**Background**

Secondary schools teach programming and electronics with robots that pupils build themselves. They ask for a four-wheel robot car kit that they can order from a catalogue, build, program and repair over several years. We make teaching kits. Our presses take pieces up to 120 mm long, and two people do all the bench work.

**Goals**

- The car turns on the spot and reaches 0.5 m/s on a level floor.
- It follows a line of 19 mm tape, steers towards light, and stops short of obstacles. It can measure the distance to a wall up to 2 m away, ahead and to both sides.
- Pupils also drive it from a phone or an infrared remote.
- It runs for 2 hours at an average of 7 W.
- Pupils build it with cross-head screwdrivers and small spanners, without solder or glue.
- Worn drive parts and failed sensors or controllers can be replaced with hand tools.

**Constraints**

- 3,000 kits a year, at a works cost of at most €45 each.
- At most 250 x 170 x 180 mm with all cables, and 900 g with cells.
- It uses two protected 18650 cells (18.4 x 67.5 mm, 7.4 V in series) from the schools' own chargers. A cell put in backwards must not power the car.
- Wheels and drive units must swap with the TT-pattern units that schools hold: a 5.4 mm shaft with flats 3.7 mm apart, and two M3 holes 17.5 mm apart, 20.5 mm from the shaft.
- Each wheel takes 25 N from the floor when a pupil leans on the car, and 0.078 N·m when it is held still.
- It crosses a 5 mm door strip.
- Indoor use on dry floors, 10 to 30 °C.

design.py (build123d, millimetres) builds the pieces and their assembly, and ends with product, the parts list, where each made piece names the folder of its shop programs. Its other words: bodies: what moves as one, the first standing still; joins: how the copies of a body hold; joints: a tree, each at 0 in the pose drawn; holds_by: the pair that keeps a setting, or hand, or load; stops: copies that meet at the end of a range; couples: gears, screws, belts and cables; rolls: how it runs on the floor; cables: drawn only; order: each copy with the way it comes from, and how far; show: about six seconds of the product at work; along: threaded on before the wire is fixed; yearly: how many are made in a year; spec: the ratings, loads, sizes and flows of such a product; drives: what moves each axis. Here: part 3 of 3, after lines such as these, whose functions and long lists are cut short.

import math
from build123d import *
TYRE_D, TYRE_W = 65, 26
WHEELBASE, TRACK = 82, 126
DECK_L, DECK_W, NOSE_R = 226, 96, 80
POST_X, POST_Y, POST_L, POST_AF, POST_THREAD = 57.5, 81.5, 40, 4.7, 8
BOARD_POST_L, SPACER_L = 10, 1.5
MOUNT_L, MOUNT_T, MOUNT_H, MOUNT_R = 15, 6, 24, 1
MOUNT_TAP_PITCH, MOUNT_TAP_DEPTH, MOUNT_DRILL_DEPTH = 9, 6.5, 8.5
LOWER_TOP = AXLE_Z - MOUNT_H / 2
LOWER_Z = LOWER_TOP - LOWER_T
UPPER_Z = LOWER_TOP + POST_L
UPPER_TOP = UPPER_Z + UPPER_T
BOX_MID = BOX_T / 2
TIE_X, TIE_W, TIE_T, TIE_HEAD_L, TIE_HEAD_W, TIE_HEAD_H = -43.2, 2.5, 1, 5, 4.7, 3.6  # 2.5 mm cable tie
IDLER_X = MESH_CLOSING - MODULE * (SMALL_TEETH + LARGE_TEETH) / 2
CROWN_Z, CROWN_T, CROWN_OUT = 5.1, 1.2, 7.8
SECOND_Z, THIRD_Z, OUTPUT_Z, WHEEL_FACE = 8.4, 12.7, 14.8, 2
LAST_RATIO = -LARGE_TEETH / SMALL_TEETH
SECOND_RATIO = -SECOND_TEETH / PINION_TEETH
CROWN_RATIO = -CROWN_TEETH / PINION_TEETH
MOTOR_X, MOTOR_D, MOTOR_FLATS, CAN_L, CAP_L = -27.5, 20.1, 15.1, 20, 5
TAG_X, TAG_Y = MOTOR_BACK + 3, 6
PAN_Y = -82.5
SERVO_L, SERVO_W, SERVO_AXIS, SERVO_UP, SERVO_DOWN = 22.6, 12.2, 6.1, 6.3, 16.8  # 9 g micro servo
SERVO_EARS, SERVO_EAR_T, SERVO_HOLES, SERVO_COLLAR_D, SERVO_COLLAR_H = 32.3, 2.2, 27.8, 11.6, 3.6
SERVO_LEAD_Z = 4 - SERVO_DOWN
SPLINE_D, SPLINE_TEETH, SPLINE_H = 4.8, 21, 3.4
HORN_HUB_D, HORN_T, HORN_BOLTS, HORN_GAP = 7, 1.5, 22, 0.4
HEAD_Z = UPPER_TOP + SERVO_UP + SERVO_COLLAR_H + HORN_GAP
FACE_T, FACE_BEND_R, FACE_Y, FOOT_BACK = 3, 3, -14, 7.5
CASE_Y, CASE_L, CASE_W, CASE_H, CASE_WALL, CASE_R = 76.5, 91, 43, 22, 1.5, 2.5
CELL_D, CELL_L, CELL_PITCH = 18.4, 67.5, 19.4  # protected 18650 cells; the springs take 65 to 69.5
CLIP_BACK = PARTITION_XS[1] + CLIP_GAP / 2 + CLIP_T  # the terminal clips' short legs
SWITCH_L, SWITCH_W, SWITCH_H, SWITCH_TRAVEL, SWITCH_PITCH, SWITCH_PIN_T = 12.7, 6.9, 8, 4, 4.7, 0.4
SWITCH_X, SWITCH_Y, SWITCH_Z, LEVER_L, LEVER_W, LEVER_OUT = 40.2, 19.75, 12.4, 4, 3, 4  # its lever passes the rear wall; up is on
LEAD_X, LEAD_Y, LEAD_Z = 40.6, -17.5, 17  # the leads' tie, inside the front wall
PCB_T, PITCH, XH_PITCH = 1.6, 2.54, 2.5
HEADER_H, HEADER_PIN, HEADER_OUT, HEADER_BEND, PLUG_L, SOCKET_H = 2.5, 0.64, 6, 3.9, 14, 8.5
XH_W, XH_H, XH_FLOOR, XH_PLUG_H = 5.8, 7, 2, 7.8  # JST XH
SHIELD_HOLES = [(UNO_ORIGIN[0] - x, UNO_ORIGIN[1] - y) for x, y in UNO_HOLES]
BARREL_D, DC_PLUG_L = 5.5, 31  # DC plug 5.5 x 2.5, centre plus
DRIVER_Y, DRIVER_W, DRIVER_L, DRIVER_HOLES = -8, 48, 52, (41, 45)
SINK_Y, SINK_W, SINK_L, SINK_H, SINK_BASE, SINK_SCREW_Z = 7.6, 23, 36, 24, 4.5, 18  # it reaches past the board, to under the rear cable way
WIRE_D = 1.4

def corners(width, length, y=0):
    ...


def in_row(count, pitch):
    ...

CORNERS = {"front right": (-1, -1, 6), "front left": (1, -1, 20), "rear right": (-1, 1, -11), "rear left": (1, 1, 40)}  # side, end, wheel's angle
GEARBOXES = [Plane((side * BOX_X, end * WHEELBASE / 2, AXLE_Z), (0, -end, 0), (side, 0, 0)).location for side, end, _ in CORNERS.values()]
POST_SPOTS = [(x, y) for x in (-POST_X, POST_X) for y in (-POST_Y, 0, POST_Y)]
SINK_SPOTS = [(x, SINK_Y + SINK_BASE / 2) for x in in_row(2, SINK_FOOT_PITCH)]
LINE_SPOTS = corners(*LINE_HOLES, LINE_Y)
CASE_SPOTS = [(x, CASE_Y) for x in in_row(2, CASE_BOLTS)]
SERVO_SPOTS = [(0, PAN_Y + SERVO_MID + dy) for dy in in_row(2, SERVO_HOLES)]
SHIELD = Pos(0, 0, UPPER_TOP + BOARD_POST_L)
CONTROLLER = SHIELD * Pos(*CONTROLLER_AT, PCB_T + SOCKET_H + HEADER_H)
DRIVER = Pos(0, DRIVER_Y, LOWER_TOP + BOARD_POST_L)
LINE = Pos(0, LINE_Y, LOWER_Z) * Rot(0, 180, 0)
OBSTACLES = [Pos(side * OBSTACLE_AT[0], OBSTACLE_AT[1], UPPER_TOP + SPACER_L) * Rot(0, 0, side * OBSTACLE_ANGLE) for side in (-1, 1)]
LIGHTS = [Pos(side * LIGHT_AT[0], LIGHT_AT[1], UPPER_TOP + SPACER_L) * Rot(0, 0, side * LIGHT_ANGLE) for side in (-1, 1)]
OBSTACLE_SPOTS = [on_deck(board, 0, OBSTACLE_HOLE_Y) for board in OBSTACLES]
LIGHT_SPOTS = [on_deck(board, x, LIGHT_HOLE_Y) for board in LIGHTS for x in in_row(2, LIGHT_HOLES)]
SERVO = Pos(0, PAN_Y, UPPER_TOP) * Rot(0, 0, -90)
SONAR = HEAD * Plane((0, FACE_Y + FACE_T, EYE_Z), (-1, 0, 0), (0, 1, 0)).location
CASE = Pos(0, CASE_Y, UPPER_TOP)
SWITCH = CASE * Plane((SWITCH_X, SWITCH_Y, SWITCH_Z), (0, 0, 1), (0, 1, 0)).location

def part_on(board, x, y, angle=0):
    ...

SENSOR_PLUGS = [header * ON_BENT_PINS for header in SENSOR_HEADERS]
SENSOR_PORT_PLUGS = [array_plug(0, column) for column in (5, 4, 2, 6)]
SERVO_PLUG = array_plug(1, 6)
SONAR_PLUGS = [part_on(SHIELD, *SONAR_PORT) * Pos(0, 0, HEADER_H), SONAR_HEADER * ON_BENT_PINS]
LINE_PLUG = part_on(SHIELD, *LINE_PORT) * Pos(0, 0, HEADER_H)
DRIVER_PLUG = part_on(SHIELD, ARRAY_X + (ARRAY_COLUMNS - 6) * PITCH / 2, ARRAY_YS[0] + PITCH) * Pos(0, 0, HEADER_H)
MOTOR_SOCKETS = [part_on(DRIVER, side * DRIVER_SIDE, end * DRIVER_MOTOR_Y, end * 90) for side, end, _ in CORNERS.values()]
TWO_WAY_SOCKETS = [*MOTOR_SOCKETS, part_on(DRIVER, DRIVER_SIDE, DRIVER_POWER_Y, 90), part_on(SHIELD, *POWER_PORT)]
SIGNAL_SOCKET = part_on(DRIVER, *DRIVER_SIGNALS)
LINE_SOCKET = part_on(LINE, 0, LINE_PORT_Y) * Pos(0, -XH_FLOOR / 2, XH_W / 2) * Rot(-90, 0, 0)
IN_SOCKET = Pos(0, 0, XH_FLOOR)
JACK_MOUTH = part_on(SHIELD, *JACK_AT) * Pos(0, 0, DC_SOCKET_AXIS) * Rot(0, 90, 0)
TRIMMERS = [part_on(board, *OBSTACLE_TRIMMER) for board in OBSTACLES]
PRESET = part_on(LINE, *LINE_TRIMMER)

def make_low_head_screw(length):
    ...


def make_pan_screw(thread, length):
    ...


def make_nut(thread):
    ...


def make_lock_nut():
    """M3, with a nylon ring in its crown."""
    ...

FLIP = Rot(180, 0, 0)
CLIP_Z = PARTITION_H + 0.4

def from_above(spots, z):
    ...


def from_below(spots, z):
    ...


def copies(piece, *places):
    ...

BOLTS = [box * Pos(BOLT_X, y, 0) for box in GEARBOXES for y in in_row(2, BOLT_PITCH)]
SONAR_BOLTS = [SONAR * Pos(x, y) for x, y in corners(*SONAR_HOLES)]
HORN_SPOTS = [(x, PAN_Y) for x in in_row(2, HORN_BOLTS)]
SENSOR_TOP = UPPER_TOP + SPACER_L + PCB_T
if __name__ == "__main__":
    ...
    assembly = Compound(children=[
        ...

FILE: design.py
        *copies(make_low_head_screw(8), from_above(POST_SPOTS, UPPER_TOP), from_below(SHIELD_HOLES, UPPER_Z), from_above(CASE_SPOTS, UPPER_TOP + CASE_WALL)),  # Upper deck screw
        *copies(make_low_head_screw(6), [part_on(DRIVER, x, y) for x, y in corners(*DRIVER_HOLES)], [part_on(SHIELD, x, y) for x, y in SHIELD_HOLES]),  # Board screw
        part_on(DRIVER, 0, SINK_Y - 1.6) * Pos(0, 0, SINK_SCREW_Z) * Rot(90, 0, 0) * make_low_head_screw(6),  # Sink screw-1
        *copies(make_pan_screw(2, 6), [DRIVER * place for place in from_below(SINK_SPOTS, 0)]),  # Sink foot screw
        *copies(make_low_head_screw(10), from_above(LINE_SPOTS, LOWER_TOP), from_above(OBSTACLE_SPOTS, SENSOR_TOP)),  # Sensor bolt
        *copies(make_pan_screw(2, 12), from_above(LIGHT_SPOTS, SENSOR_TOP)),  # Light bolt
        *copies(make_pan_screw(2, 10), from_above(SERVO_SPOTS, UPPER_TOP + SERVO_EAR_T)),  # Servo bolt
        *copies(make_pan_screw(1.6, 10), [bolt * Pos(0, 0, -FACE_T) * FLIP for bolt in SONAR_BOLTS]),  # Head bolt
        *copies(make_pan_screw(1.6, 8), from_below(HORN_SPOTS, HEAD_Z)),  # Horn bolt
        *copies(make_lock_nut(), [bolt * Pos(0, 0, -MOUNT_T) * FLIP for bolt in BOLTS]),  # Lock nut
        *copies(make_nut(3), from_below(LINE_SPOTS, LOWER_Z - PCB_T), from_below(OBSTACLE_SPOTS + CASE_SPOTS, UPPER_Z)),  # Nut M3
        *copies(make_nut(2), from_below(LIGHT_SPOTS + SERVO_SPOTS, UPPER_Z)),  # Nut M2
        *copies(make_nut(1.6), [bolt * Pos(0, 0, PCB_T) for bolt in SONAR_BOLTS], from_above(HORN_SPOTS, HEAD_Z + FACE_T + HORN_T)),  # Head nut
    ])


# ---------------------------------------------------------------- the product
def named(piece, first, last=None):
    return [f"{piece}-{k}" for k in range(first, (last or first) + 1)]


def way(place, *direction):
    return tuple(round(v, 4) for v in (place * Pos(*direction)).position - place.position)


def point(place, *at):
    return tuple(round(v, 3) for v in (place * Pos(*at)).position)


def put(names, direction=None, travel=30, **more):
    step = {"put": [names] if isinstance(names, str) else names, **more}
    return {**step, "from": direction, "travel": travel} if direction else step


def made(folder, material, finish, **more):
    return {"folder": folder, "material": material, "finish": finish, **more}


def bought(name, material, finish, grams, **more):
    return {"bought": name, "material": material, "finish": finish, "grams": grams, **more}


def tapped(d, pitch, *spans):
    return [{"male": False, "d": d, "pitch": pitch, "from": [0, 0, a], "to": [0, 0, b]} for a, b in spans]


def low_head(length):
    thread = {"male": True, "d": 3, "pitch": 0.5, "from": [0, 0, 0], "to": [0, 0, -length]}
    return bought(f"low pan head screw M3x{length}, cross recess, nickel plated, with locking patch", "steel", "nickel", round(0.2 + 0.045 * length, 2), threads=[thread])


def gear_motor_steps(k, box):
    out, back, inward = way(box, 0, 0, 1), way(box, -1, 0, 0), way(box, 0, 0, -1)
    pair = 2 * k - 1, 2 * k
    motor = [f"Motor can-{k}", f"Motor end cap-{k}", f"Motor shaft-{k}", *named("Motor tag", *pair)]
    return [
        {"group": f"motor {k}", "steps": [put(motor), put(f"Motor pinion-{k}", way(box, 1, 0, 0), 10)]},
        {"group": f"gear motor {k}", "steps": [
            put(f"Gearbox base-{k}"),
            *[put(name, out) for name in (f"Gear pin-{k}", f"Stub shaft-{k}", f"Axle pin-{k}", f"Crown gear-{k}", f"Second gear-{k}", f"@motor {k}",
                                          f"Third gear-{k}", f"Output gear-{k}", f"Gearbox cover-{k}")],
            put(named("Gearbox screw", *pair), out),
            put(f"Motor strap-{k}", back),
            put(f"Cable tie-{k}", in_place="tied"),
            put(f"Motor mount-{k}", inward),
            put(named("Motor bolt", *pair), out, 35),
            put(named("Lock nut", *pair), inward, 10)]},
        {"group": f"wheel {k}", "steps": [put(f"Rim-{k}"), put(f"Tyre-{k}", out)]}]


def board_group(name, board, *parts, under=()):
    """A board, and the parts that are soldered to its top and its underside."""
    steps = [put(part, way(board, 0, 0, 1), 25) for part in parts] + [put(part, way(board, 0, 0, -1), 25) for part in under]
    return {"group": name.lower(), "steps": [put(name), *steps]}


def gear_joints(name, box):
    axis = way(box, 0, 0, 1)
    places = {"wheel": (0, OUTPUT_Z), "third gear": (IDLER_X, THIRD_Z), "second gear": (0, SECOND_Z), "crown gear": (IDLER_X, CROWN_Z)}
    joints = [(part, point(box, x, 0, z), axis) for part, (x, z) in places.items()] + [("rotor", point(box, MOTOR_X, 0, BOX_MID), way(box, 1, 0, 0))]
    return [{"name": f"{name} {part}", "type": "hinge", "on": "frame", "moves": f"{name} {part}", "at": at, "axis": about} for part, at, about in joints]


TRAIN = [("wheel", "Output gear", None), ("third gear", "Third gear", LAST_RATIO), ("second gear", "Second gear", LAST_RATIO),
         ("crown gear", "Crown gear", SECOND_RATIO), ("rotor", "Motor pinion", CROWN_RATIO)]
EACH_CORNER = list(zip(range(1, 5), CORNERS, GEARBOXES))
EACH_TRIMMER = [*zip(named("Trimmer rotor", 1, 2), named("Trimmer", 1, 2), TRIMMERS), ("Line trimmer rotor-1", "Line trimmer-1", PRESET)]
ABOVE, BELOW = (0, 0, 1), (0, 0, -1)


def plug_end(plug, length=PLUG_L, pitch=PITCH, body="frame", shift=0):
    """Where a ribbon enters a plug: its x runs from the first contact to the last, and its z points out."""
    return body, plug * Pos(shift * pitch, 0, length - 2), pitch


def keyed_end(socket, shift=0):
    return plug_end(socket * IN_SOCKET, XH_PLUG_H, XH_PITCH, shift=shift)


def ribbon(colours, start, route, end, d=WIRE_D):
    """Wires side by side along a route, twisted so that each joins the same contact of both plugs."""
    (first_body, first, first_pitch), (last_body, last, last_pitch) = start, end
    spine = [Vector(p) for p in (point(first, 0, 0, 0), *route, point(last, 0, 0, 0))]
    heading = [Vector(way(first, 0, 0, 1)), *[((c - b).normalized() + (b - a).normalized()).normalized() for a, b, c in zip(spine, spine[1:], spine[2:])], -Vector(way(last, 0, 0, 1))]
    across = [Vector(way(first, 1, 0, 0))]
    for ahead in heading[1:]:
        across.append((across[-1] - ahead * across[-1].dot(ahead)).normalized())
    twist = across[-1].get_signed_angle(Vector(way(last, 1, 0, 0)), heading[-1])
    across = [v.rotate(Axis((0, 0, 0), ahead), twist * k / (len(spine) - 1)) for k, (v, ahead) in enumerate(zip(across, heading))]
    pitches, bodies = [first_pitch, *[d] * len(route), last_pitch], [first_body, *["frame"] * len(route), last_body]
    return [{"d": d, "finish": f"{WIRE_COLOURS[colour]} plastic",
             "through": [[body, [round(v, 2) for v in at + side * offset * pitch], [round(v, 3) for v in ahead]] for body, at, side, pitch, ahead in zip(bodies, spine, across, pitches, heading)]}
            for colour, offset in zip(colours.split(), in_row(len(colours.split()), 1))]


def motor_leads(k):
    """From the tags under the cable tie, and past the mount to the driver. All gear motors are wired alike: red joins the +y tag to the plug's first contact."""
    (side, end, _), box, socket = list(CORNERS.values())[k], GEARBOXES[k], MOTOR_SOCKETS[k].position
    on_can = BOX_MID - (MOTOR_FLATS + WIRE_D) / 2
    leads = []
    for colour, pole in (("red", 1), ("black", -1)):
        rise, y = -end * side * pole, pole * TAG_Y  # the front right and rear left motors lie the other way up
        tag = box * Plane((TAG_X, y, on_can - 0.3), (0, 1, 0), (1, 0, 0)).location
        route = [*[point(box, TIE_X + x, y, on_can - lift) for x, lift in ((-2, 0), (0.2, 0), (2.2, 0.65), (4, 2.3))],
                 (side * 22, end * 76.5, 32 + 5.3 * rise), (side * 15, end * 66, 30 + 3.5 * rise), (side * (12.5 + rise), end * 52, 28 + 1.5 * rise),
                 (side * (16 + rise), end * 42, 39), (side * (19 + rise), socket.Y + end * 14, 51 + pole), (side * 19.5, socket.Y + end * (5 - pole), 52 + pole)]
        leads += ribbon(colour, ("frame", tag, 0), route, keyed_end(MOTOR_SOCKETS[k], -pole / 2))
    return leads


def battery_lead(start, inside, level):
    """Out of the box through its tie to the barrel plug; level is 1 for plus, which lies on top, and -1 for minus."""
    route = [*inside, *[point(CASE, LEAD_X, y, LEAD_Z + level * WIRE_D / 2) for y in (LEAD_Y + 1.5, LEAD_Y - 1.5, -CASE_W / 2 - 1)],
             *[(x, y, z + level * WIRE_D / 2) for x, y, z in BATTERY_ROUTE]]
    return ribbon("black", start, route, plug_end(JACK_MOUTH, DC_PLUG_L, WIRE_D, shift=-level / 2))


def in_case(x, y, z, *direction):
    return "frame", CASE * Plane((x, y, z), z_dir=direction).location, 0


WIRE_COLOURS = {"black": "#141414", "brown": "#6b4232", "red": "#d8141c", "orange": "#f2621c", "yellow": "#f7c81e", "green": "#14a878",
                "blue": "#1446b4", "violet": "#5a3296", "grey": "#a8a4a8", "white": "#eeeeee"}
CLIP_TAG_X = CLIP_BACK + WIRE_D / 2
SWITCH_TAG_X, SWITCH_TAG_Y = SWITCH_X + (SWITCH_PIN_T + WIRE_D) / 2, SWITCH_Y - SWITCH_H - 2.5
SERVO_OUTLET = "frame", SERVO * Plane((SERVO_AXIS - 1, 0, SERVO_LEAD_Z), (0, 1, 0), (1, 0, 0)).location, WIRE_D
BATTERY_ROUTE = [(44, 44, 80), (56, 34, 79), (69, 27.5, 79.5), (75, 20.5, 80.5), (73, 14.5, 81.4)]
MOTOR_UNIT, SERVO_UNIT = "small brushed DC motor 130, 3-6 V, 9600 rpm, 1 A stalled, knurled shaft", "hobby servo micro 9 g, plastic gears, 0.18 N m"
SWITCH_UNIT, RADIO_UNIT, TRIMMER_UNIT = "slide switch SPDT, 12.7 x 6.9, 4 mm travel, lever 4, silver contacts, 5 A 28 V DC", "ESP32-WROOM-32 radio module 3.3 V", "trimmer 3362, 10 k"
TRANSDUCER_UNIT, JACK_UNIT, PRESET_UNIT = "ultrasonic transducer 40 kHz, 16 mm", "DC barrel socket 5.5 x 2.5, for boards, 24 V 5 A", "trimmer RM065, 10 k"
YELLOW, BLACK, WHITE = "#f8c60a plastic", "#161618 plastic", "#efe9dc plastic"

product = {
    "name": "Four-wheel smart robot car",
    "yearly": 3000,
    "pieces": {
        "Lower deck": made("lower_deck", "acrylic", "clear"),
        "Upper deck": made("upper_deck", "acrylic", "#f6b80a plastic"),
        "Face bracket": made("face_bracket", "acrylic", BLACK),

        "Motor mount": made("motor_mount", "aluminium 6061-T6", "aluminium", threads=[
            {"male": False, "d": 3, "pitch": 0.5, "from": [0, y, 0], "to": [0, y, MOUNT_TAP_DEPTH]} for y in in_row(2, MOUNT_TAP_PITCH)]),
        "Gearbox base": made("gearbox_base", "ABS", YELLOW),
        "Gearbox cover": made("gearbox_cover", "ABS", YELLOW),
        "Motor strap": made("motor_strap", "TPU", "clear", flexible=True),
        "Motor pinion": made("motor_pinion", "acetal (POM)", WHITE),
        "Crown gear": made("crown_gear", "PA6", WHITE),
        "Second gear": made("second_gear", "acetal (POM)", WHITE),
        "Third gear": made("third_gear", "PA6", WHITE),
        "Output gear": made("output_gear", "acetal (POM)", WHITE),
        "Stub shaft": made("stub_shaft", "acetal (POM)", WHITE),
        "Rim": made("rim", "ABS", YELLOW),
        "Tyre": made("tyre", "rubber NR", "black rubber"),
        "Battery case": made("battery_case", "ABS", BLACK),
        "Battery lid": made("battery_lid", "ABS", BLACK),
        "Bridge clip": made("bridge_clip", "phosphor bronze", "nickel", flexible=True),
        "Terminal clip": made("terminal_clip", "phosphor bronze", "nickel", flexible=True),
        "Contact spring": made("contact_spring", "spring steel", "nickel"),
        "Heat sink": made("heat_sink", "aluminium 6063-T6", "black anodised aluminium"),
        "Shield board": made("shield_board", "FR4", "black"),
        "Controller board": made("controller_board", "FR4", "black"),
        "Driver board": made("driver_board", "FR4", "black"),
        "Sonar board": made("sonar_board", "FR4", "blue"),
        "Line board": made("line_board", "FR4", "black"),
        "Obstacle board": made("obstacle_board", "FR4", "blue"),
        "Light board": made("light_board", "FR4", "black"),
        "Motor can": bought(MOTOR_UNIT, "steel", "zinc steel", 14.6),
        "Motor end cap": bought(MOTOR_UNIT, "PA6", BLACK, 1.2),
        "Motor tag": bought(MOTOR_UNIT, "brass", "brass", 0.01),
        "Motor shaft": bought(MOTOR_UNIT, "steel", "steel", 0.9),
        "Servo case": bought(SERVO_UNIT, "PC", "#1c3cb4 plastic", 8),
        "Servo output": bought(SERVO_UNIT, "acetal (POM)", WHITE, 0.6, threads=tapped(2, 0.4, (SPLINE_H, SPLINE_H - 5))),
        "Servo horn": bought(SERVO_UNIT, "PA6", WHITE, 0.4),
        "Cell": bought("protected lithium-ion cell 18650, button top, 3.7 V 2200 mAh", "steel", "#3c64c8 plastic", 44),
        "Switch body": bought(SWITCH_UNIT, "steel", "zinc steel", 1.5),
        "Switch lever": bought(SWITCH_UNIT, "acetal (POM)", BLACK, 0.3),
        "Pack fuse": bought("resettable fuse, radial leads, 16 V, holds 4 A", "tinned copper", "#d8a828 plastic", 0.6),
        "Radio module": bought(RADIO_UNIT, "FR4", BLACK, 1.2),
        "Radio can": bought(RADIO_UNIT, "nickel silver", "nickel", 1),
        "Bridge chip": bought("L298N dual bridge, Multiwatt 15, 2 A", "epoxy", BLACK, 4.5),
        "Temperature switch": bought("bimetal temperature switch KSD9700, plastic case, opens at 70 C, 5 A", "PBT-GF30", BLACK, 1.2),
        "Transducer": bought(TRANSDUCER_UNIT, "aluminium", "chrome", 1.9),
        "Transducer mesh": bought(TRANSDUCER_UNIT, "steel", "black paint", 0.1),
        "Crystal": bought("crystal HC-49S, 8 MHz", "steel", "nickel", 0.5),
        "Infrared LED": bought("infrared LED 5 mm, 940 nm, 20 mA", "epoxy", "clear", 0.3),
        "Phototransistor": bought("infrared phototransistor 5 mm, 940 nm", "epoxy", BLACK, 0.3),
        "Infrared receiver": bought("infrared receiver TSOP4838, 38 kHz", "epoxy", BLACK, 0.3),
        "Photoresistor": bought("photoresistor GL5528, 5 mm", "ceramic", "#d8b4a0 plastic", 0.2),
        "Reflex sensor": bought("reflex sensor TCRT5000", "PC", "#101828 plastic", 0.4),
        "Reflex leads": bought("reflex sensor TCRT5000", "brass", "nickel", 0.03),
        "Trimmer": bought(TRIMMER_UNIT, "PBT-GF30", "#1470dc plastic", 0.4),
        "Trimmer rotor": bought(TRIMMER_UNIT, "PA6", WHITE, 0.02),
        "Line trimmer": bought(PRESET_UNIT, "PBT-GF30", "#1470dc plastic", 0.25),
        "Line trimmer rotor": bought(PRESET_UNIT, "PA6", WHITE, 0.07),
        "Pin socket": bought("female header strip, 15 ways at 2.54 mm, 3 A", "PBT-GF30", BLACK, 1),
        "Controller header": bought("male header strip, 15 ways at 2.54 mm, 3 A", "PBT-GF30", BLACK, 0.9),
        "Pin array bar": bought("male header block, 3 x 13 ways at 2.54 mm, 3 A", "PBT-GF30", BLACK, 0.8),
        "Pin array pins": bought("male header block, 3 x 13 ways at 2.54 mm, 3 A", "brass", "nickel", 1.5),
        "Sonar port": bought("male header strip, 4 ways at 2.54 mm, 3 A", "PBT-GF30", BLACK, 0.25),
        "Line port": bought("male header strip, 5 ways at 2.54 mm, 3 A", "PBT-GF30", BLACK, 0.3),
        "Jumper header": bought("male header strip, 2 ways at 2.54 mm, 3 A", "PBT-GF30", BLACK, 0.12),
        "Jumper cap": bought("jumper cap, 2.54 mm pitch", "PBT-GF30", "#e8dc28 plastic", 0.1),
        "Sonar header bar": bought("male header strip with bent pins, 4 ways at 2.54 mm, 3 A", "PBT-GF30", BLACK, 0.08),
        "Sonar header pins": bought("male header strip with bent pins, 4 ways at 2.54 mm, 3 A", "brass", "nickel", 0.2),
        "Sensor header bar": bought("male header strip with bent pins, 3 ways at 2.54 mm, 3 A", "PBT-GF30", BLACK, 0.06),
        "Sensor header pins": bought("male header strip with bent pins, 3 ways at 2.54 mm, 3 A", "brass", "nickel", 0.15),
        **{f"{word}-way plug": bought(f"jumper lead plug 1x{ways}, 2.54 mm pitch", "PA6", BLACK, round(0.15 * ways, 2)) for word, ways in (("Three", 3), ("Four", 4), ("Five", 5), ("Six", 6))},
        **{f"{word} socket": bought(f"JST XH socket, {ways} ways, 3 A", "PA6", WHITE, round(0.12 * ways, 2)) for word, ways in (("Two-way", 2), ("Line", 5), ("Signal", 6))},
        **{f"{word} plug": bought(f"JST XH plug, {ways} ways, 3 A", "PA6", WHITE, round(0.1 * ways, 2)) for word, ways in (("Two-way", 2), ("Line", 5), ("Signal", 6))},
        "Barrel socket": bought(JACK_UNIT, "PBT-GF30", BLACK, 1.23),
        "Barrel socket metal": bought(JACK_UNIT, "brass", "nickel", 0.55),
        "Barrel plug": bought("DC plug 5.5 x 2.5, moulded, 5 A", "PVC", BLACK, 3),
        "Cable tie": bought("nylon cable tie, 2.5 wide, drawn round a motor", "PA6", WHITE, 0.25, flexible=True),
        "Lead tie": bought("nylon cable tie, 2.5 wide, drawn round two leads", "PA6", WHITE, 0.1),
        "Deck post": bought("hexagon standoff M3 x 40, female-female, 4.7 across flats, brass", "brass", "brass", 5.5, threads=tapped(3, 0.5, (0, POST_THREAD), (POST_L, POST_L - POST_THREAD))),
        "Board post": bought("hexagon standoff M3 x 10, female-female, 4.7 across flats, brass", "brass", "brass", 1.1, threads=tapped(3, 0.5, (0, BOARD_POST_L))),
        "Spacer M3": bought("round spacer M3 x 1.5, nylon", "PA6", WHITE, 0.03),
        "Spacer M2": bought("round spacer M2 x 1.5, nylon", "PA6", WHITE, 0.02),
        "Gear pin": bought("hardened dowel pin 2 m6 x 18, steel, ISO 8734", "hardened steel, 60 HRC", "ground steel", 0.44),
        "Axle pin": bought("hardened dowel pin 2 m6 x 24, steel, ISO 8734", "hardened steel, 60 HRC", "ground steel", 0.59),
        "Gearbox screw": {"bought": "TAPPING 2x16", "finish": "nickel"},
        "Lower deck screw": low_head(10),
        "Upper deck screw": low_head(8),
        "Board screw": low_head(6),
        "Sink screw": low_head(6),
        "Sensor bolt": low_head(10),
        **{piece: {"bought": f"ISO7045 {size}", "finish": "nickel"} for piece, size in (
            ("Motor bolt", "M3x30"), ("Light bolt", "M2x12"), ("Servo bolt", "M2x10"), ("Horn screw", "M2x6"), ("Sink foot screw", "M2x6"), ("Head bolt", "M1.6x10"), ("Horn bolt", "M1.6x8"))},
        "Lock nut": {"bought": "ISO10511 M3", "finish": "nickel"},
        **{piece: {"bought": f"ISO4032 {size}", "finish": "nickel"} for piece, size in (("Nut M3", "M3"), ("Nut M2", "M2"), ("Head nut", "M1.6"))},
    },
    "bodies": {
        "frame": ["Lower deck-1"],
        **{f"{name} wheel": [f"{piece}-{k}" for piece in ("Output gear", "Axle pin", "Stub shaft", "Rim", "Tyre")] for k, name, _ in EACH_CORNER},
        **{f"{name} {part}": [f"{piece}-{k}"] for k, name, _ in EACH_CORNER for part, piece, _ in TRAIN[1:4]},
        **{f"{name} rotor": [f"Motor shaft-{k}", f"Motor pinion-{k}"] for k, name, _ in EACH_CORNER},
        "head": ["Servo output-1", "Servo horn-1", "Horn screw-1", "Face bracket-1", "Sonar board-1", "Crystal-1", "Sonar header bar-1", "Sonar header pins-1", "Four-way plug-2",
                 *named("Transducer", 1, 2), *named("Transducer mesh", 1, 2), *named("Head bolt", 1, 4), *named("Horn bolt", 1, 2), *named("Head nut", 1, 6)],
        "switch": ["Switch lever-1"],
        **{f"trimmer {k}": [rotor] for k, (rotor, _, _) in enumerate(EACH_TRIMMER, 1)},
    },
    "joins": [
        *[[f"{a}-{k}", f"{b}-{k}", how] for k in range(1, 5) for a, b, how in (
            ("Axle pin", "Output gear", "press"), ("Axle pin", "Stub shaft", "press"), ("Motor pinion", "Motor shaft", "press"), ("Rim", "Output gear", "press"),
            ("Tyre", "Rim", "press"), ("Motor strap", "Gearbox base", "snap"), ("Motor strap", "Gearbox cover", "snap"), ("Cable tie", "Motor can", "tie"),
            ("Three-way plug", "Sensor header pins", "press"))],
        *[[part, board, "solder"] for board, parts in {
            "Shield board-1": [*named("Pin socket", 1, 2), *named("Pin array pins", 1, 2), "Sonar port-1", "Line port-1", "Jumper header-1", "Barrel socket-1", "Two-way socket-6", "Infrared receiver-1"],
            "Controller board-1": [*named("Controller header", 1, 2), "Radio module-1"],
            "Driver board-1": ["Bridge chip-1", "Temperature switch-1", "Signal socket-1", *named("Two-way socket", 1, 5)],
            "Sonar board-1": [*named("Transducer", 1, 2), "Crystal-1", "Sonar header pins-1"],
            "Line board-1": [*named("Reflex sensor", 1, 3), "Line trimmer-1", "Line socket-1"],
            **{f"Obstacle board-{k}": [f"Infrared LED-{k}", f"Phototransistor-{k}", f"Trimmer-{k}", f"Sensor header pins-{k}"] for k in (1, 2)},
            **{f"Light board-{k}": [f"Photoresistor-{k}", f"Sensor header pins-{k + 2}"] for k in (1, 2)}}.items() for part in parts],
        *[[f"Controller header-{k}", f"Pin socket-{k}", "press"] for k in (1, 2)],
        *[[f"Two-way plug-{k}", f"Two-way socket-{k}", "press"] for k in range(1, 7)],
        *[[plug, "Pin array pins-1", "press"] for plug in (*named("Three-way plug", 5, 8), "Six-way plug-1")],
        *[[plug, socket, "press"] for plug, socket in (
            ("Three-way plug-9", "Pin array pins-2"), ("Four-way plug-1", "Sonar port-1"), ("Four-way plug-2", "Sonar header pins-1"), ("Five-way plug-1", "Line port-1"),
            ("Signal plug-1", "Signal socket-1"), ("Line plug-1", "Line socket-1"), ("Jumper cap-1", "Jumper header-1"), ("Barrel plug-1", "Barrel socket metal-1"))],
        *[[clip, "Battery case-1", "clamp"] for clip in ("Bridge clip-1", *named("Terminal clip", 1, 2))],
        ["Contact spring-1", "Terminal clip-1", "solder"],
        ["Contact spring-2", "Bridge clip-1", "solder"],
        ["Pack fuse-1", "Terminal clip-2", "solder"],
        ["Pack fuse-1", "Switch body-1", "solder"],
        ["Switch body-1", "Battery case-1", "glue"],
        ["Temperature switch-1", "Heat sink-1", "glue"],
        ["Battery lid-1", "Battery case-1", "snap"],
    ],
    "joints": [
        *[joint for _, name, box in EACH_CORNER for joint in gear_joints(name, box)],
        {"name": "pan", "type": "hinge", "on": "frame", "moves": "head", "at": [0, PAN_Y, HEAD_Z], "axis": ABOVE, "range": [-90, 90]},
        {"name": "switch", "type": "slide", "on": "frame", "moves": "switch", "at": point(SWITCH, 0, 0, 0), "axis": way(SWITCH, 1, 0, 0), "range": [0, SWITCH_TRAVEL],
         "holds_by": ["Switch lever-1", "Switch body-1"]},
        *[{"name": f"trimmer {k}", "type": "hinge", "on": "frame", "moves": f"trimmer {k}", "at": point(place, 0, 0, 4), "axis": way(place, 0, 0, 1), "range": [-120, 120],
           "holds_by": [rotor, base]} for k, (rotor, base, place) in enumerate(EACH_TRIMMER, 1)],
    ],
    "stops": [{"joint": "switch", "at": at, "between": ["Switch lever-1", "Switch body-1"]} for at in (0, SWITCH_TRAVEL)],
    "couples": [{"follows": f"{name} {part}", "drive": f"{name} {before}", "ratio": ratio, "between": [f"{gear}-{k}", f"{mate}-{k}"]}
                for k, name, _ in EACH_CORNER for (before, mate, _), (part, gear, ratio) in zip(TRAIN, TRAIN[1:])],
    "drives": [
        *[{"joint": f"{name} wheel", "by": [f"Motor can-{k}", f"Motor shaft-{k}"], "rated": 0.03, "peak": 0.078, "speed": 1200} for k, name, _ in EACH_CORNER],
        {"joint": "pan", "by": ["Servo case-1", "Servo output-1"], "rated": 0.06, "peak": 0.18, "speed": 500},
    ],
    "rolls": {"along": [0, -1, 0], "wheels": [[f"{name} wheel", f"Tyre-{k}"] for k, name, _ in EACH_CORNER]},
    # Battery rail, 7.4 V, 3.8 A at the peak (driver 2.9 A, converter 0.9 A): two protected cells, the 4 A pack fuse, the 5 A slide switch, 22 AWG leads and the 5 A barrel plug.
    # Motor rail, 7.4 V, 2.9 A at the peak: from the shield's 3 A resettable fuse by a two-way lead to the driver.
    # Driver: L298N, 2 A a side; the right motors hang on OUT1/2 and the left on OUT3/4; six black wires come from the front pin array.
    # After the bridge's drop a motor takes 0.35 A at its rated torque, and 0.7 A stalled on full cells; a temperature switch on the heat sink breaks the motor rail at 70 C.
    # Converter rail, 5 V, 2 A, off below 5.6 V of battery, averaged over 0.2 s: servo (0.7 A stalled, rear pin array), and the logic rail through a diode.
    # Logic rail, 4.7 V, 0.45 A, from that diode or from USB: controller, sonar (sonar port, echo divided to 3.3 V) and the shield's regulator. USB reaches no drive.
    # 3.3 V rails, 0.8 A each: the controller's regulator for its radio; the shield's for the infrared receiver, line board (line port), obstacle and light boards (front pin array).
    # There is no brake, encoder, fan or stop button: the slide switch cuts all drives.
    # Colours are listed from a plug's first contact on. The wires end in the plugs' housings, whose crimped contacts are left out
    "cables": [
        *ribbon("grey violet blue green", plug_end(SONAR_PLUGS[0]), [(-8.5, 20, 112), (-6, 13, 134), (-3, 2, 151), (-1, -23, 160), (-1, -53, 156), (0, -74, 147), (0, -86, 131)], plug_end(SONAR_PLUGS[1], body="head")),
        *ribbon("yellow orange red", plug_end(SENSOR_PORT_PLUGS[0]), [(-10.5, -21, 109), (-14, -20, 128), (-22, -19, 142), (-34, -19, 146), (-44.5, -20, 140), (-48, -21, 129), (-45, -24, 113), (-37, -30, 96), (-27, -38, 82), (-22.5, -45, 73.5)], plug_end(SENSOR_PLUGS[0])),
        *ribbon("black grey white", plug_end(SENSOR_PORT_PLUGS[1]), [(-18, -16, 106), (-23, -14, 120), (-18, -12, 134), (-6, -11, 145), (5, -16, 148), (16, -24, 143), (20, -30, 130), (20, -32, 109), (19.5, -36, 90), (20.5, -43, 75)], plug_end(SENSOR_PLUGS[1])),
        *ribbon("white black brown", plug_end(SENSOR_PORT_PLUGS[2]), [(-18, -23, 110), (-25, -28, 131), (-31, -35, 141), (-32, -46, 137), (-27, -51, 117), (-17.5, -52, 94), (-13, -57, 77)], plug_end(SENSOR_PLUGS[2])),
        *ribbon("violet blue green", plug_end(SENSOR_PORT_PLUGS[3]), [(-10, -24, 112), (-18, -29, 132), (-22, -37, 143), (-18, -46, 140), (-8, -52, 120), (3, -54, 97), (8, -55, 82), (13, -61, 73)], plug_end(SENSOR_PLUGS[3])),
        *ribbon("orange red brown", plug_end(SERVO_PLUG), [(-10, 12, 104), (-19, 1, 112), (-33, -13, 114), (-42, -26, 100), (-41, -33, 85), (-33, -37, 74), (-20, -40, 70), (-8, -42, 65), (-4, -48, 52), (3, -68, 36), (6, -82, 31), (5, -93, 36), (1, -97, 46)], SERVO_OUTLET),
        *ribbon("brown red orange", plug_end(LINE_PLUG, shift=-1), [(-3, 16, 103), (-15, 3, 116), (-23, -10, 122), (-25, -22, 124), (-22, -33, 118), (-14, -40, 103), (-6, -43, 84), (-2, -46, 62), (0, -51, 40), (2, -53.5, 20), (2.5, -60, 11.5)], keyed_end(LINE_SOCKET, -1)),
        *ribbon("yellow brown", plug_end(LINE_PLUG, shift=1.5), [(4, 14, 101), (-1, -4, 100), (-1, -28, 97), (-1, -38, 82), (1, -42, 62), (-1.5, -46, 40), (-3, -52, 20), (-3.7, -60, 11.5)], keyed_end(LINE_SOCKET, 1.5)),
        *ribbon("black " * 6, plug_end(DRIVER_PLUG), [(5, -22, 99), (8, -30, 101.5), (10, -39, 95), (9, -44, 83), (6, -43, 66), (3, -35, 53)], keyed_end(SIGNAL_SOCKET)),
        *ribbon("red black", keyed_end(TWO_WAY_SOCKETS[5]), [(29, 7, 93), (23, 20, 94), (10, 32, 85), (1, 41, 72), (2, 44, 60), (11, 45, 53), (18, 33, 55), (19, 8, 56.5), (20, -3, 55)], keyed_end(TWO_WAY_SOCKETS[4])),
        *[lead for k in range(4) for lead in motor_leads(k)],
        *battery_lead(in_case(SWITCH_TAG_X, SWITCH_TAG_Y, SWITCH_Z, 0, -1, 0), [point(CASE, SWITCH_TAG_X, -2, (SWITCH_Z + LEAD_Z) / 2)], 1),
        *battery_lead(in_case(CLIP_TAG_X, 3 - CELL_PITCH / 2, CLIP_Z - 2, 0.2, -1, 0.1), [], -1),
    ],
    "order": [
        *[step for k, _, box in EACH_CORNER for step in gear_motor_steps(k, box)],
        board_group("Driver board-1", DRIVER, "Bridge chip-1", ["Signal socket-1", *named("Two-way socket", 1, 5)]),
        board_group("Line board-1", LINE, *[[f"Reflex sensor-{k}", f"Reflex leads-{k}"] for k in (1, 2, 3)], "Line socket-1", ["Line trimmer-1", "Line trimmer rotor-1"]),
        board_group("Shield board-1", SHIELD, [*named("Pin socket", 1, 2), "Sonar port-1", "Line port-1", "Jumper header-1", "Two-way socket-6"], ["Barrel socket-1", "Barrel socket metal-1"],
                    ["Pin array bar-1", "Pin array pins-1"], ["Pin array bar-2", "Pin array pins-2"], "Jumper cap-1", "Infrared receiver-1"),
        board_group("Controller board-1", CONTROLLER, ["Radio module-1", "Radio can-1"], under=[named("Controller header", 1, 2)]),
        board_group("Sonar board-1", SONAR, ["Sonar header bar-1", "Sonar header pins-1"], under=["Crystal-1", *[[f"Transducer-{k}", f"Transducer mesh-{k}"] for k in (1, 2)]]),
        *[board_group(f"Obstacle board-{k}", board, [f"Infrared LED-{k}", f"Phototransistor-{k}"], [f"Trimmer-{k}", f"Trimmer rotor-{k}"], [f"Sensor header bar-{k}", f"Sensor header pins-{k}"])
          for k, board in enumerate(OBSTACLES, 1)],
        *[board_group(f"Light board-{k}", board, f"Photoresistor-{k}", [f"Sensor header bar-{k + 2}", f"Sensor header pins-{k + 2}"]) for k, board in enumerate(LIGHTS, 1)],
        {"group": "driver", "steps": [put("@driver board-1"), put("Heat sink-1", ABOVE), put("Sink screw-1", (0, -1, 0), 10), put(named("Sink foot screw", 1, 2), BELOW, 10),
                                       put("Temperature switch-1", ABOVE)]},
        {"group": "bridge contact", "steps": [put("Bridge clip-1"), put("Contact spring-2", (1, 0, 0), 10)]},
        {"group": "minus contact", "steps": [put("Terminal clip-1"), put("Contact spring-1", (-1, 0, 0), 10)]},
        {"group": "battery case", "steps": [
            put("Battery case-1"), *[put(contact, ABOVE) for contact in ("@bridge contact", "@minus contact", "Terminal clip-2")],
            put(["Switch body-1", "Switch lever-1"], ABOVE), put("Pack fuse-1", ABOVE), put("Lead tie-1", in_place="tied")]},
        {"group": "head", "steps": [
            put("Face bracket-1"), put("@sonar board-1", (0, 1, 0)), put(named("Head bolt", 1, 4), (0, -1, 0), 15), put(named("Head nut", 1, 4), (0, 1, 0), 10),
            put("Servo horn-1", ABOVE, 40), put(named("Horn bolt", 1, 2), BELOW, 15), put(named("Head nut", 5, 6), ABOVE, 8)]},
        {"group": "upper deck", "steps": [
            put("Upper deck-1"),
            put(["Servo case-1", "Servo output-1"], ABOVE), put(named("Servo bolt", 1, 2), ABOVE), put(named("Nut M2", 5, 6), BELOW),
            put(named("Board post", 5, 8), ABOVE), put(named("Upper deck screw", 7, 10), BELOW), put("@shield board-1", ABOVE), put(named("Board screw", 5, 8), ABOVE),
            put("@battery case", ABOVE), put(named("Upper deck screw", 11, 12), ABOVE), put(named("Nut M3", 7, 8), BELOW),
            put(named("Spacer M2", 1, 4), ABOVE), *[put(f"@light board-{k}", ABOVE) for k in (1, 2)], put(named("Light bolt", 1, 4), ABOVE), put(named("Nut M2", 1, 4), BELOW),
            put(named("Spacer M3", 1, 2), ABOVE), *[put(f"@obstacle board-{k}", ABOVE) for k in (1, 2)], put(named("Sensor bolt", 5, 6), ABOVE), put(named("Nut M3", 5, 6), BELOW)]},
        put("Lower deck-1"),
        *[put(f"@gear motor {k}", ABOVE) for k in range(1, 5)],
        put(named("Lower deck screw", 7, 14), BELOW),
        put(named("Board post", 1, 4), ABOVE), put(named("Lower deck screw", 15, 18), BELOW), put("@driver", ABOVE, 45), put(named("Board screw", 1, 4), ABOVE),
        put([*named("Two-way plug", 1, 5), "Signal plug-1"], ABOVE),
        put("@line board-1", BELOW), put(named("Sensor bolt", 1, 4), ABOVE), put(named("Nut M3", 1, 4), BELOW), put("Line plug-1", (0, 1, 0), 10),
        put(named("Deck post", 1, 6), ABOVE), put(named("Lower deck screw", 1, 6), BELOW),
        put("@upper deck", ABOVE, 40), put(named("Upper deck screw", 1, 6), ABOVE),
        *[put(f"Three-way plug-{k}", way(plug, 0, 0, 1), 8) for k, plug in enumerate(SENSOR_PLUGS, 1)],
        put("@head", ABOVE), put("Horn screw-1", ABOVE, 40), put("@controller board-1", ABOVE),
        *[put(plug, ABOVE) for plug in (*named("Three-way plug", 5, 9), *named("Four-way plug", 1, 2), "Five-way plug-1", "Six-way plug-1", "Two-way plug-6")],
        put("Barrel plug-1", (1, 0, 0)),
        *[put(f"@wheel {k}", way(box, 0, 0, 1)) for k, _, box in EACH_CORNER],
        put(named("Cell", 1, 2), ABOVE),
        put("Battery lid-1", path=[[2.2, 0, 0], [0, 0, 20]]),
    ],
    "show": [
        {"move": {"roll": 200}, "seconds": 1.5},
        {"move": {"pan": 80}, "seconds": 0.7},
        {"move": {"pan": -80}, "seconds": 1.1},
        {"move": {"pan": 0}, "seconds": 0.7},
        {"move": {"roll": -60}, "seconds": 1.5},
        {"move": {"roll": 0}, "seconds": 0.7},
    ],
    "spec": {"size": [TRACK + TYRE_W, DECK_L, None], "volts": 7.4, "watts": 7, "run_hours": 2,
             "loads": [{"on": "Tyre-1", "newtons": 25, "way": ABOVE, "at": [-TRACK / 2, -WHEELBASE / 2, 0]}, {"joint": "front right wheel", "newton_metres": 0.078}],
             "grams": 750},
}
